Hobby pilots keep asking us for a "toothpick" FPV quadcopter frame: the very light kind for 2.5-inch (65 mm) props, flown through a camera. They bring their own motors, electronics and battery. We'd sell the bare frame as a kit with a cover for the camera and electronics, about 400 a year. It's a mid-priced product, so cost matters, but not more than surviving crashes.

Aim for 13 g for the bare kit, and keep it inside a 110 mm square with the props off so it fits a small case. It carries up to 58 g of equipment. Motors are sizes 1102 to 1106: 14 mm across, up to 1.5 N of thrust each, four M2 x 4 screws on a 9 mm circle, and a shaft end that needs a 4 mm hole. Boards come on M2 squares of 25.5 mm (most people), 20 mm or 16 mm. The 25.5 mm boards stand 6 to 8 mm high with their rubber grommets. The camera is 14 x 14 x 8 mm with one M2 screw a side and a 10 mm lens, and pilots want to set its tilt anywhere from 25 to 40 degrees. The battery hangs underneath on a rubber band or a 10 mm strap. These things fall: I want it to survive a 1 m drop on a hard floor, so work with 30 N on the tip of one arm. The cover has to come off by hand without tools, yet stay on in a 100 g knock with 5 g of camera and video gear inside.

We're a small circuit-board and plastics shop. Anything that isn't a catalogue item has to be made on our own lines from materials they already run, and our filament printer only takes rigid plastics.

The designer's answer:

## What a fall and full throttle ask

The heaviest craft is 58 g of equipment plus the frame, a little over 70 g. Two load cases follow:

- **Full throttle:** 1.5 N upward at each motor.
- **Crash:** 30 N across the tip of one arm. A 1 m fall carries 0.072 kg x 9.81 x 1 m = 0.71 J.

The crash sizes the arms. The 13 g target pulls the other way, so every extra piece has to earn its place.

## Where the propellers let things stand

Four equal arms at right angles put the motors on a square. A 110 mm diagonal gives 77.8 mm between neighbouring motors, so 65 mm propellers pass 12.8 mm apart.

The 25.5 mm board pattern puts four posts 18.0 mm from the centre, and the cover's corners have to surround them. I turn this square by 45 degrees, so the posts stand between the arms.

| Choice | Alternative | Why it loses |
|---|---|---|
| 110 mm diagonal | 100 mm | Propellers pass 5.7 mm apart and 3.9 mm from the cover, against 12.8 and 8.8 mm |
| | 120 mm | Fits the case, but 5 mm more arm adds 12% to the root stress |
| Posts between the arms | Posts on the arms' lines | The cover's corners reach 20.3 mm and the propellers come within 22.5 mm of the centre, leaving 2 mm |
| One plate, free arms | Four bolted arms | At two screws an arm, the eight extra nuts alone add 1.1 g |
| | Braces between the motors | Four strips of 65 x 3 x 2.4 mm add 3.5 g |
| Soft cover gripping the posts | Rigid cover under nuts | Cheaper to make, but needs a tool and four more nuts |

## One plate, sized at the arm's root

Each arm is 4.5 mm wide at the neck near the motor and widens by 2 degrees a side toward the hub. The arm's weakest section lies where the root fillets end, 22 mm from the centre. It is 6.0 mm wide and 2.4 mm thick, with a section modulus of 6.0 x 2.4² / 6 = 5.76 mm³.

- Thrust: 1.5 N x 33 mm / 5.76 = 8.6 MPa.
- Knock: 30 N x 42 mm / 5.76 = about 220 MPa.

Glass-epoxy with its weave along the arms stands about 400 MPa. Arms at right angles let one weave serve all four, so the plate is laid out at 45 degrees on the sheet.

Thickness follows from the same sum. At 1.6 mm the knock gives 490 MPa and the arm breaks. At 3.2 mm the plate alone would weigh nearly 12 g, and an M2 x 4 screw would enter the motor by only 0.8 mm. At 2.4 mm it enters by 1.6 mm, or four threads.

Carbon laminate is the usual rival. It is about 2.3 times as stiff (50 against 22 GPa) and would save over a gram, but our lines don't run it. In a crash it gains little: the energy that a bent arm stores goes with strength² / stiffness, and 600² / 50,000 is 7.2 against 400² / 22,000 at 7.3. What we give up is stiffness, and the pilot's gyro filters have to allow for that.

## Motor pads that land before the motors

Each pad ends in two prongs with a round-bottomed V between them. They reach 11.2 mm from the motor's axis, and a 14 mm motor reaches 7 mm, so in an edge-on hit the prongs land before the motor. The propeller's blades overhang both. The shaft hole is 4.4 mm.

## A crowded hub

- Two 4 mm ribs cross in line with the arms. The four windows between them save about 0.6 g.
- The 16 and 20 mm board patterns lie on the arms' lines, just beyond the windows. Between the arms, the 20 mm holes would lie 3.9 mm inside the posts: a square 27 mm board would foul them, and the rear screw's head would bear on one side only, over the battery lead's window.
- The side tabs are hooked for the battery band. Two slots of 11 x 1.5 mm take the strap.
- A window behind the centre, 8 mm long and 3.1 mm wide at its middle, passes the battery lead. Its aft edge bows in to leave a full seat for the rear post's nut.

## Posts from four long screws

An M2 x 16 screw comes up through the plate and a nut locks it. This one pair makes a post, a board mount and a cover mount. The thread stands 13.6 mm above the plate: 1.6 mm for the nut, 5.9 mm for board and grommets, and 6.1 mm inside the cover.

## A cover that grips threads

The cover is TPU 95A. Each solid ear has a 1.65 mm hole with a 2.4 mm mouth, 1.5 mm deep, that finds the post. Above the mouth a little over 4 mm of hole stretches over the M2 thread.

The cover weighs about 3.4 g. With 5 g of gear, a 100 g knock pulls with 0.0084 kg x 981 m/s² = 8.2 N. I estimate that the loosest set of ears holds 36 N when new and 18 N once the TPU has relaxed. An 8 mm board stack lifts the cover by 2.1 mm and roughly halves the grip, to about 9 N. That is thin.

A typical ear needs about 17 N to slide (56 N of pressure x 0.3 friction, both estimates). All four together are a hard pull, so the cover comes off ear by ear.

## Camera tilt without a bracket

The camera sits between two pads inside the cheeks, 14.3 mm apart. Its side screws draw the soft cheeks in, and friction holds the tilt. The axis lies 20.5 mm above the plate, and the case's corners have a swept pocket from 15 to 45 degrees. The lens window is 13.2 x 14.2 mm, on an axis tilted 35 degrees. A 10 mm lens swings from 22 to 45 degrees in it.

## How each piece is made

| Piece | Count | Material | Process | What it asks of the shape |
|---|---|---|---|---|
| Plate | 1 | FR4, no copper, black | Drilled and routed on the board line | Flat, with rounded inner corners; the 1.5 mm slots set the smallest cutter |
| Canopy | 1 | TPU | Injection moulded | Halves part along the fin; slides from below and along the lens window's axis; camera pads run up to the roof so the core draws |
| Screw M2 x 16, button head | 4 | Steel, class 10.9 | Bought | 1.3 mm key |
| Nut M2, ISO 4032 | 4 | Steel | Bought | – |

A mould is a lot of tooling for 400 a year, and a rigid print would be cheaper. But our printer takes no soft plastic, and the grip depends on a soft one.

## Wires, assembly and service

Motor wires lie along the arms under tape. The aerial leaves by a 2.5 mm slot above the rear ear.

1. Push the four screws up through the plate.
2. Run a nut down each and tighten it.
3. The buyer adds motors, board and camera.
4. Press the cover on until the screw tips are level with its ears, or until a taller board stack stops it.

For service the cover pulls off upward and the posts stay locked.

## Check against the brief

| Target | Verdict |
|---|---|
| 13 g | Missed: about 14.4 g estimated (plate 8.7, cover 3.4, screws 1.8, nuts 0.5). Aluminium screws and nuts would save 1.5 g but bend sooner in a crash, so I ask you: may a kit that survives its falls weigh more than 13 g? |
| 110 mm square | Met: 100 mm over the prongs |
| 58 g carried, 1.5 N a motor | Met: 8.6 of 400 MPa at the root |
| 30 N on an arm tip | Met by calculation at the arm's root: 220 of 400 MPa. The hub round its windows and holes is to be tested |
| 1 m drop | To be tested. One arm takes roughly 0.3 J before it breaks, so it fails if it alone takes the whole 0.71 J; at your 30 N it takes 0.3 J x (220 / 400)² = 0.09 J. If an arm breaks in the test, the arms must be wider before release, which adds weight |
| 65 mm propellers | Met: 8.8 mm to the cover |
| Motor mounting | Met: 2.1 mm holes on a 9 mm circle, a 4.4 mm shaft hole for the 4 mm needed, and 4 - 2.4 = 1.6 mm of screw in the motor |
| 25.5 and 16 mm boards | Mounting met: posts on the 25.5 mm square, 2.1 mm holes on the 16 mm one. The 6 to 8 mm stacks lift the cover by 0.1 to 2.1 mm; the 16 mm boards' outline and height are still to be checked against its hollow |
| 20 mm boards | Mounting met: a 27 mm board's edges lie 13.5 mm from the centre, and the posts' nuts reach in to 18.0 - 2.25 = 15.8 mm. Fit under the cover to be checked: the board's corners stand about 6 mm out from under it, 3.4 mm short of the propellers' circles. The cover's rim crosses the board 7.5 mm above the plate, and a taller stack lifts the cover. The holes come within 0.7 mm of the 16 mm ones, which the hub's test has to include |
| Tilt 25 to 40 degrees | Met: 22 to 45 |
| Band or 10 mm strap | Met: hooked tabs for the band, 11 mm slots for the strap |
| Cover off by hand, on at 100 g | To be tested, with the 8 mm stack and aged TPU: 9 N against 8.2 N is too close for an estimate. If the cover slips, longer screws must give the ears back the 2.1 mm |
| Mid price | Not costed; the mould's share in each of 400 kits a year has to be worked out before we commit to it |
| Own lines, materials they run | FR4 suits the board line. Not shown for the cover, so I ask you: do we already mould TPU? If not, it needs another material and another grip |

Two more weak spots remain. With motors on, I expect the frame to ring from about 130 Hz, which needs measuring. The solid ears may show slight sink marks.

I hold back the plate's release until the arms have passed the drop test, the hub has passed its own at 30 N and you have answered on weight.

design.py (build123d, millimetres) builds the pieces and their assembly, and ends with product, the parts list, where each made piece names the folder of its shop programs. Its other words: bodies: what moves as one, the first standing still; joints: a tree, each at 0 in the pose drawn; holds_by: the pair that keeps a setting, or hand, or load; order: each copy with the way it comes from, and how far; show: about six seconds of the product at work; comes_out: pulls right out; yearly: how many are made in a year; spec: the ratings, loads, sizes and flows of such a product; tools: tool points with their payload.

FILE: design.py
"""Roach 2.5-inch toothpick frame, the kit as it is sold: plate, canopy, four screws and four nuts.

The nose points to -x. Motors, propellers, board, camera and battery are the buyer's; the kit has their seats.
"""

import math
from itertools import accumulate

from build123d import *


# Standard faces
WHEELBASE = 110
MOTOR_PCD = 9  # motors 1102 to 1106: four M2 on a 9 mm circle
SHAFT_HOLE = 4.4  # clears the motor's shaft end and clip
BOARD_SQUARE = 25.5  # whoop board pattern 25.5 x 25.5, M2, standing as a diamond
STACK_SQUARE = 20  # mini stack pattern 20 x 20, M2, on the arms' lines like the nano stack's
NANO_SQUARE = 16  # nano stack pattern 16 x 16, M2
CAMERA_WIDTH, CAMERA_PLAY = 14, 0.3  # nano camera 14 x 14, one M2 screw a side
CAMERA_DEPTH = 8  # its case, with the screws in the middle
M2, M2_PITCH, M2_HOLE = 2, 0.4, 2.1
MOTOR_R = WHEELBASE / 2
POST_R = BOARD_SQUARE / math.sqrt(2)

# Plate
PLATE_T = 2.4
ARM_ANGLE = 45
ARM_NECK_AT, ARM_NECK_W, ARM_TAPER = 46.5, 4.3, 2  # the arm widens toward the hub by this angle a side
NECK_R = 10
# One side of a motor pad: along the arm from the motor's axis, across it, corner radius
PAD_SIDE = [(-3, 6, 2.3), (0, 4.1, 2), (5.7, 7.6, 2), (10.2, 6.9, 1)]
FORK_AT, FORK_R = 3.5, 2.5
LOBE_POINT, LOBE_R = 22, 2.5  # front and rear lobes
LOBE_ROOT_AT, LOBE_ROOT_R = 14, 6.3
HUB_SIDE, SIDE_ROOT_R = 15.4, 9
TAB_TIP = 21  # side tabs, whose hooks take the battery band
HOOK_X, HOOK_NOTCH_R, HOOK_R = 5.2, 2.2, 0.4
HOOK_WRAP = 160  # degrees of the notch's arc
WINDOW_OUT, WINDOW_R = 8.8, 1.2
RIB_W = 4  # the ribs between the windows cross under the canopy
STRAP_Y, STRAP_L, STRAP_W = 11.4, 11, 1.5
LEAD_X, LEAD_L, LEAD_W = 14.14, 8, 4  # window for the battery lead
POST_LAND_R = 2.8  # seats the rear nut

# Canopy: z is measured from the underside of its rim
RIM_GAP = 7.5  # from the plate's top to the rim, with the screws' tips level with the ears
RIM_H = 4
WALL = 1.1
DRAFT = 1  # of the rim
BEARINGS = [0, 5, 14, 28, 45, 62, 76, 85, 90, 95, 104, 118, 135, 152, 166, 175, 180]  # from the tail to the nose
RIM = [20.3, 19.6, 17, 14.4, 13.2, 14.4, 17, 19.6, 20.3, 19.5, 16.8, 14.2, 13.1, 13.9, 16.2, 19.1, 20.1]  # radius at each bearing
ROOM_RIM = [15.7, 15.6, 15.1, 13.2, 12.1, 13.2, 15.1, 15.6, 15.7, 15.6, 15, 13, 12, 12.7, 14.6, 15.5, 15.7]
# Rings: nose (x, z), flank (y, z), tail (x, z), fullness fore and aft (2 is an ellipse), taper to the nose, flare to the rim
SKIN = [
    ((-13, RIM_H), (10.5, RIM_H), (13.3, RIM_H), (2.6, 2.7), 0, 1),  # rim
    ((-13, 5.1), (10.5, 5.1), (13.3, 5.1), (2.6, 2.7), 0, 0.92),  # ears
    ((-13, 6), (10.5, 6.1), (13.3, 5.9), (2.8, 2.7), 0, 0.65),
    ((-13.1, 7.2), (10.5, 7.6), (13.3, 6.7), (3, 2.7), 0, 0.36),  # skirt
    ((-13.1, 10.2), (10.1, 10.6), (13.4, 8.7), (3.4, 2.7), 0.05, 0.12),
    ((-12.9, 14.4), (9.3, 14.8), (13.4, 11), (4, 2.6), 0.1, 0),  # cheeks
    ((-12.5, 18), (8.7, 18.7), (13.4, 12.5), (4.6, 2.5), 0.15, 0),
    ((-11.8, 20.6), (8.2, 21.1), (13.4, 13.7), (5, 2.1), 0.12, 0),
    ((-10.8, 21.9), (6.9, 22.2), (13.6, 14.9), (5, 1.9), 0.08, 0),
    ((-8, 22.6), (3.7, 22.4), (14.3, 17.6), (3, 1.9), 0, 0),  # roof
    ((-4.2, 23), (1.7, 23.1), (15.3, 21.7), (2.2, 2.2), 0, 0),  # fin's root
    ((-2, 23.4), (0.7, 25.5), (15.7, 27.6), (3, 3), 0, 0),  # fin's top edge
]
ROOM_RIM_H = 3.5
ROOM = [  # the hollow under the skin
    ((-12, ROOM_RIM_H), (9.5, ROOM_RIM_H), (12.2, ROOM_RIM_H), (2.6, 2.7), 0, 1),
    ((-11.9, 6.5), (9.2, 6.8), (12.2, 6), (3.1, 2.7), 0, 0.48),
    ((-12, 10), (8.9, 10.2), (12.3, 8.6), (3.4, 2.7), 0.05, 0.15),
    ((-11.8, 14.2), (8.2, 14.6), (12.3, 11), (4, 2.6), 0.1, 0),
    ((-11.4, 17.8), (7.6, 18.5), (12.3, 12.5), (4.6, 2.5), 0.15, 0),
    ((-10.8, 20), (7, 20.4), (12.2, 14.1), (5, 2), 0.12, 0),
    ((-10, 20.9), (5.6, 21.2), (12, 16.2), (5, 1.7), 0.1, 0),
    ((-8, 21.4), (3.3, 21.6), (9.8, 19.9), (3, 1.7), 0, 0),
    ((-5, 21.9), (1.4, 21.9), (5, 21.9), (2.5, 1.8), 0, 0),
]
LOFT_STEPS = 40
FIN_TIP, FIN_TIP_R = (14.4, 26), 1.4
FACE_AT, FACE_TILT = (-9.2, 0, 19), 42  # the slanted face round the lens
PIVOT_X, PIVOT_Z = -2.3, 13
CASE_TILTS = (15, 45)  # between these the camera's case turns freely in its pocket
LENS_TILT, LENS_W, LENS_H = 35, 13.2, 14.2  # the window's axis meets the tilt axis; a 10 mm lens swings from 22 to 45 degrees in it
LENS_FROM, LENS_TO = 3, 15  # the window's cut, measured from the tilt axis
BOSS_W, BOSS_H, BOSS_TAPER = 5.5, 4, 15  # pads inside the cheeks that grip the camera; they run up to the roof so that the core draws
RECESS_D, RECESS_Y = 3.8, 8.8  # seats of the camera screws' heads
AERIAL_W, AERIAL_X, AERIAL_TOP, AERIAL_R = 2.5, 15.4, 11.2, 0.4  # the aerial slot is open downward
EAR_HOLE = 1.65  # the soft ear stretches over the M2 post and grips it
EAR_MOUTH, EAR_LEAD_IN = 2.4, 1.5

# Button head screw M2 x 16, of the form of ISO 7380; its head lies under the plate
SCREW_L, TIP_CHAMFER = 16, 0.25
HEAD_D, HEAD_H, HEAD_RIM, HEAD_FLAT_D = 3.5, 1.3, 0.3, 1.8
KEY_AF, KEY_DEPTH = 1.3, 0.9
# ISO 4032 M2 nut
NUT_AF, NUT_CORNERS, NUT_H, NUT_CHAMFER = 4, 4.5, 1.6, 0.3

# The kit stands on its screw heads
PLATE_Z = HEAD_H
NUT_Z = PLATE_Z + PLATE_T
CANOPY_Z = NUT_Z + RIM_GAP
POSTS = PolarLocations(POST_R, 4).locations
MOTOR_SEATS = PolarLocations(MOTOR_R, 4, ARM_ANGLE).locations
LIFT = 25
THRUST = 1.5  # newtons from a 1106 motor with a 65 mm propeller at full throttle; an estimate
KNOCK = 30  # newtons on a prong when the flying craft falls 1 m; an estimate
EQUIPMENT_KG = 0.058
ON_BASE = (Align.CENTER, Align.CENTER, Align.MIN)


def round_corners(sketch, corners):
    """Fillets the sketch at each (x, y, radius)."""
    for x, y, radius in corners:
        fillet(sketch.vertices().sort_by_distance((x, y, 0))[0], radius)


def arm_corners():
    """The rear right arm, from the rear lobe round the motor pad to the hub's side: (x, y, radius)."""
    slope = math.tan(math.radians(ARM_TAPER))
    half = lambda along: ARM_NECK_W / 2 + (ARM_NECK_AT - along) * slope
    side_root = (HUB_SIDE * math.sqrt(2) - half(0)) / (1 - slope)
    side = [(ARM_NECK_AT, half(ARM_NECK_AT), NECK_R), *((MOTOR_R + u, v, r) for u, v, r in PAD_SIDE)]
    corners = [
        (LOBE_ROOT_AT, -half(LOBE_ROOT_AT), LOBE_ROOT_R),
        *((u, -v, r) for u, v, r in side),
        (MOTOR_R + FORK_AT, 0, FORK_R),
        *reversed(side),
        (side_root, half(side_root), SIDE_ROOT_R),
    ]
    turned = [(Vector(u, v).rotate(Axis.Z, ARM_ANGLE), r) for u, v, r in corners]
    return [(p.X, p.Y, r) for p, r in turned]


def make_plate():
    corners = [(LOBE_POINT, 0, LOBE_R), *arm_corners()]
    apex = RIB_W / math.sqrt(2)
    with BuildSketch() as outline:
        with BuildLine():
            Polyline(*(c[:2] for c in corners), (HOOK_X, HUB_SIDE))
            notch = CenterArc((HOOK_X, HUB_SIDE + HOOK_NOTCH_R), HOOK_NOTCH_R, -90, -HOOK_WRAP)
            hook = max(notch.vertices(), key=lambda v: v.Y)
            mirror(about=Plane.YZ)
            ThreePointArc((hook.X, hook.Y), (0, TAB_TIP), (-hook.X, hook.Y))
            mirror(about=Plane.XZ)
        make_face()
        corners.append((hook.X, hook.Y, HOOK_R))
        round_corners(outline, sorted({(i * x, j * y, r) for x, y, r in corners for i in (1, -1) for j in (1, -1)}))
    with BuildSketch() as window:
        Polygon((apex, 0), (WINDOW_OUT, apex - WINDOW_OUT), (WINDOW_OUT, WINDOW_OUT - apex), align=None)
        fillet(window.vertices(), WINDOW_R)
    with BuildSketch() as lead_window:
        with Locations((LEAD_X, 0)):
            SlotOverall(LEAD_L, LEAD_W, rotation=90)
        with Locations((POST_R, 0)):
            Circle(POST_LAND_R, mode=Mode.SUBTRACT)
        fillet(lead_window.vertices().sort_by_distance((POST_R, 0, 0))[:2], WINDOW_R)

    with BuildPart() as plate:
        extrude(outline.sketch, PLATE_T, dir=(0, 0, 1))
        with BuildSketch():
            with Locations(*POSTS):
                Circle(M2_HOLE / 2)
            with Locations(*MOTOR_SEATS):
                Circle(SHAFT_HOLE / 2)
                with PolarLocations(MOTOR_PCD / 2, 4, 45):
                    Circle(M2_HOLE / 2)
            with GridLocations(STACK_SQUARE, STACK_SQUARE, 2, 2):
                Circle(M2_HOLE / 2)
            with GridLocations(NANO_SQUARE, NANO_SQUARE, 2, 2):
                Circle(M2_HOLE / 2)
            with GridLocations(0, 2 * STRAP_Y, 1, 2):
                SlotOverall(STRAP_L, STRAP_W)
            with PolarLocations(0, 4):
                add(window.sketch)
            add(lead_window.sketch)
        extrude(amount=PLATE_T, mode=Mode.SUBTRACT)
    return plate.part


def ring(row, rim):
    """The right half of a section of the canopy: an egg that is arched through nose, flanks and tail, and flares toward the rim."""
    (nose_x, nose_z), (flank_y, flank_z), (tail_x, tail_z), (fore, aft), taper, flare = row
    half = []
    for bearing, radius in zip(BEARINGS, rim):
        c, s = math.cos(math.radians(bearing)), math.sin(math.radians(bearing))
        n = fore if c < 0 else aft
        full = (abs(c) ** n + abs(s) ** n) ** (-1 / n)
        u = c * full
        x, y = (nose_x + tail_x + u * (tail_x - nose_x)) / 2, flank_y * s * full * (1 + taper * u)
        z = flank_z + u * (tail_z - nose_z) / 2 + u * u * ((tail_z + nose_z) / 2 - flank_z)
        half.append(Vector(x + (radius * c - x) * flare, y + (radius * s - y) * flare, z))
    return half


def hood(rows, rim):
    """A solid with a drafted rim from z = 0 and the loft through the rings above it, mirrored about its middle."""
    knots = [0, *accumulate((b - a) ** 0.7 for a, b in zip(BEARINGS, BEARINGS[1:]))]
    rings = [ring(row, rim) for row in rows]
    rises = [0, *accumulate(sum((q - p).length for p, q in zip(a, b)) for a, b in zip(rings, rings[1:]))]
    ribs = [Edge.make_spline(list(points), parameters=rises) for points in zip(*rings)]
    arcs = []
    for step in range(LOFT_STEPS + 1):  # sections at even steps keep the loft from bulging
        points = [Vector(rib.geom_adaptor().Value(rises[-1] * step / LOFT_STEPS)) for rib in ribs]
        ends = [Vector(0, points[1].Y / knots[1], 0), Vector(0, -points[-2].Y / knots[1], 0)]
        arcs.append(Edge.make_spline(points, ends, parameters=knots, scale=False))
    height = (arcs[0] @ 0).Z
    spread = 1 + height * math.tan(math.radians(DRAFT)) / min(rim)
    foot = arcs[0].translate((0, 0, -height)).scale(spread, about=(0, 0, 0))
    right = [Shell.make_loft([Wire([arc]) for arc in arcs]).face(), Face.make_surface_from_curves(foot, arcs[0])]
    caps = [Face(Wire([arc, arc.mirror(Plane.XZ)])) for arc in (foot, arcs[-1])]
    return Solid(Shell([*right, *(face.mirror(Plane.XZ) for face in right), *caps]))


def looking_up(origin, tilt):
    """The plane at origin that looks forward, and up by tilt."""
    return Plane(origin, x_dir=(0, 1, 0), z_dir=(-math.cos(math.radians(tilt)), 0, math.sin(math.radians(tilt))))


PIVOT = (PIVOT_X, 0, PIVOT_Z)
FACE, LENS = looking_up(FACE_AT, FACE_TILT), looking_up(PIVOT, LENS_TILT)
CHEEKS = [Plane(PIVOT, x_dir=(0, 0, 1), z_dir=(0, side, 0)) for side in (1, -1)]


def canopy_outside():
    """The solid hood with its slanted face, the fin's round tip and the seats of the camera's screws."""
    skin = hood(SKIN, RIM)
    with BuildPart() as outside:
        add(skin)
        split(bisect_by=FACE, keep=Keep.BOTTOM)
        with BuildSketch(Plane.XZ):
            with Locations(FIN_TIP):
                Rectangle(2 * FIN_TIP_R, 2 * FIN_TIP_R, align=Align.MIN)
                Circle(FIN_TIP_R, mode=Mode.SUBTRACT)
        extrude(amount=FIN_TIP_R, both=True, mode=Mode.SUBTRACT)
        for cheek in CHEEKS:
            with BuildSketch(cheek.offset(RECESS_Y)):
                Circle(RECESS_D / 2)
            extrude(amount=RECESS_D, mode=Mode.SUBTRACT)
            with BuildSketch(cheek.offset(RECESS_Y)):
                Circle(M2_HOLE / 2)
            extrude(amount=-BOSS_H, mode=Mode.SUBTRACT)
    return outside.part


def canopy_room():
    """All that is open from below: the hollow, the pocket that the camera's corners sweep, and the aerial slot."""
    hollow = hood(ROOM, ROOM_RIM)
    seat = (CAMERA_WIDTH + CAMERA_PLAY) / 2
    corner = math.hypot(CAMERA_WIDTH, CAMERA_DEPTH) / 2
    low, high = CASE_TILTS
    swing = math.radians(high - low) / 2
    swept = CAMERA_DEPTH * math.cos(swing) + CAMERA_WIDTH * math.sin(swing)
    with BuildPart() as room:
        add(hollow)
        split(bisect_by=FACE.offset(-WALL), keep=Keep.BOTTOM)
        for cheek in CHEEKS:
            with BuildSketch(cheek.offset(seat)):
                with Locations((PIVOT_Z, 0)):
                    SlotCenterToCenter(2 * PIVOT_Z, BOSS_W)
            extrude(amount=BOSS_H, taper=-BOSS_TAPER, mode=Mode.SUBTRACT)
        with BuildSketch(CHEEKS[0]):
            Circle(corner + CAMERA_PLAY / 2)
            Rectangle(3 * corner, swept + CAMERA_PLAY, rotation=(low + high) / 2, mode=Mode.INTERSECT)
        extrude(amount=seat, both=True)
        with BuildSketch():
            with Locations((AERIAL_X / 2, 0)):
                RectangleRounded(AERIAL_X, AERIAL_W, AERIAL_R)
        extrude(amount=AERIAL_TOP)
    return room.part


def lens_window():
    with BuildPart() as window:
        with BuildSketch(LENS.offset(LENS_FROM)):
            Ellipse(LENS_W / 2, LENS_H / 2)
        extrude(amount=LENS_TO - LENS_FROM)
    return window.part


def ear_holes():
    with BuildPart() as holes:
        with Locations(*POSTS):
            Cylinder(EAR_HOLE / 2, 2 * RIM_H, align=ON_BASE)
            Cone(EAR_MOUTH / 2, EAR_HOLE / 2, EAR_LEAD_IN, align=ON_BASE)
    return holes.part


def make_canopy():
    outside, openings = canopy_outside(), [canopy_room(), lens_window(), ear_holes()]
    with BuildPart() as canopy:
        add(outside)
        for opening in openings:
            add(opening, mode=Mode.SUBTRACT)
    return canopy.part


def make_screw():
    with BuildPart() as screw:
        with BuildSketch(Plane.XZ):
            with BuildLine():
                Polyline((HEAD_FLAT_D / 2, HEAD_H), (0, HEAD_H), (0, -SCREW_L), (M2 / 2 - TIP_CHAMFER, -SCREW_L),
                         (M2 / 2, TIP_CHAMFER - SCREW_L), (M2 / 2, 0), (HEAD_D / 2, 0), (HEAD_D / 2, HEAD_RIM))
                RadiusArc((HEAD_FLAT_D / 2, HEAD_H), (HEAD_D / 2, HEAD_RIM), HEAD_D / 2)
            make_face()
        revolve(axis=Axis.Z)
        with BuildSketch(Plane.XY.offset(HEAD_H)):
            RegularPolygon(KEY_AF / 2, 6, major_radius=False)
        extrude(amount=-KEY_DEPTH, mode=Mode.SUBTRACT)
    return screw.part


def make_nut():
    with BuildPart() as nut:
        Cylinder(NUT_CORNERS / 2, NUT_H, align=ON_BASE)
        chamfer(nut.edges().filter_by(GeomType.CIRCLE), NUT_CHAMFER)
        with BuildSketch():
            RegularPolygon(NUT_AF / 2, 6, major_radius=False, rotation=30)
            Circle(M2 / 2, mode=Mode.SUBTRACT)
        extrude(amount=NUT_H, mode=Mode.INTERSECT)
    return nut.part


if __name__ == "__main__":
    plate, canopy, screw, nut = make_plate(), make_canopy(), make_screw(), make_nut()
    assembly = Compound(children=[
        Location((0, 0, PLATE_Z)) * plate,  # Plate-1
        Location((0, 0, CANOPY_Z)) * canopy,  # Canopy-1
        *[post * Location((0, 0, PLATE_Z), (180, 0, 0)) * screw for post in POSTS],  # Screw
        *[post * Location((0, 0, NUT_Z)) * nut for post in POSTS],  # Nut
    ])

SCREWS = [f"Screw-{k + 1}" for k in range(len(POSTS))]
NUTS = [f"Nut-{k + 1}" for k in range(len(POSTS))]
PRONG = (MOTOR_SEATS[0] * Pos(*PAD_SIDE[-1][:2])).position

product = {
    "name": "Roach 2.5-inch toothpick FPV quadcopter frame",
    "yearly": 400,
    "pieces": {
        "Plate": {"folder": "plate", "material": "FR4", "finish": "#55555e plastic"},
        "Canopy": {"folder": "canopy", "material": "TPU", "finish": "#fa7d55 plastic"},
        "Screw": {"bought": "button head socket screw M2 x 16, class 10.9", "material": "bolt steel 23MnB4", "finish": "blackened steel",
                  "threads": [{"male": True, "d": M2, "pitch": M2_PITCH, "from": [0, 0, 0], "to": [0, 0, -SCREW_L]}]},
        "Nut": {"bought": "ISO4032 M2", "finish": "blackened steel"},
    },
    # The kit has no drive, cable or board of its own. The nuts lock the screws to the plate as fixed posts
    "bodies": {"frame": ["Plate-1", *SCREWS, *NUTS], "canopy": ["Canopy-1"]},
    # A hand pushes the canopy on until the posts' tips are level with its ears, and pulls it right off; the soft ears grip the threads
    "joints": [{"name": "canopy", "type": "slide", "on": "frame", "moves": "canopy", "at": [POST_R, 0, CANOPY_Z], "axis": [0, 0, 1],
                "range": [0, LIFT], "comes_out": True, "holds_by": ["Canopy-1", "Screw-1"]}],
    "order": [
        {"put": ["Plate-1"]},
        {"put": SCREWS, "from": [0, 0, -1], "travel": SCREW_L + 2},
        {"put": NUTS, "from": [0, 0, 1], "travel": SCREW_L},
        {"put": ["Canopy-1"], "from": [0, 0, 1], "travel": LIFT},
    ],
    "tools": [{"on": "Plate-1", "at": [0, 0, PLATE_Z], "payload_kg": EQUIPMENT_KG}],
    "show": [
        {"move": {"canopy": LIFT}, "seconds": 2.5},
        {"move": {"canopy": LIFT}, "seconds": 1},
        {"move": {"canopy": 0}, "seconds": 2.5},
    ],
    "spec": {
        "grams": 13,
        "mates": [["Plate-1", f"holes {BOARD_SQUARE}"], ["Plate-1", f"PCD {MOTOR_PCD}"], ["Plate-1", f"holes {STACK_SQUARE}"],
                  ["Plate-1", f"holes {NANO_SQUARE}"]],
        "loads": [
            *({"on": "Plate-1", "newtons": THRUST, "way": [0, 0, 1], "at": [seat.position.X, seat.position.Y, NUT_Z]} for seat in MOTOR_SEATS),
            {"on": "Plate-1", "newtons": KNOCK, "way": [0, 0, 1], "at": [PRONG.X, PRONG.Y, PLATE_Z]},
        ],
    },
}
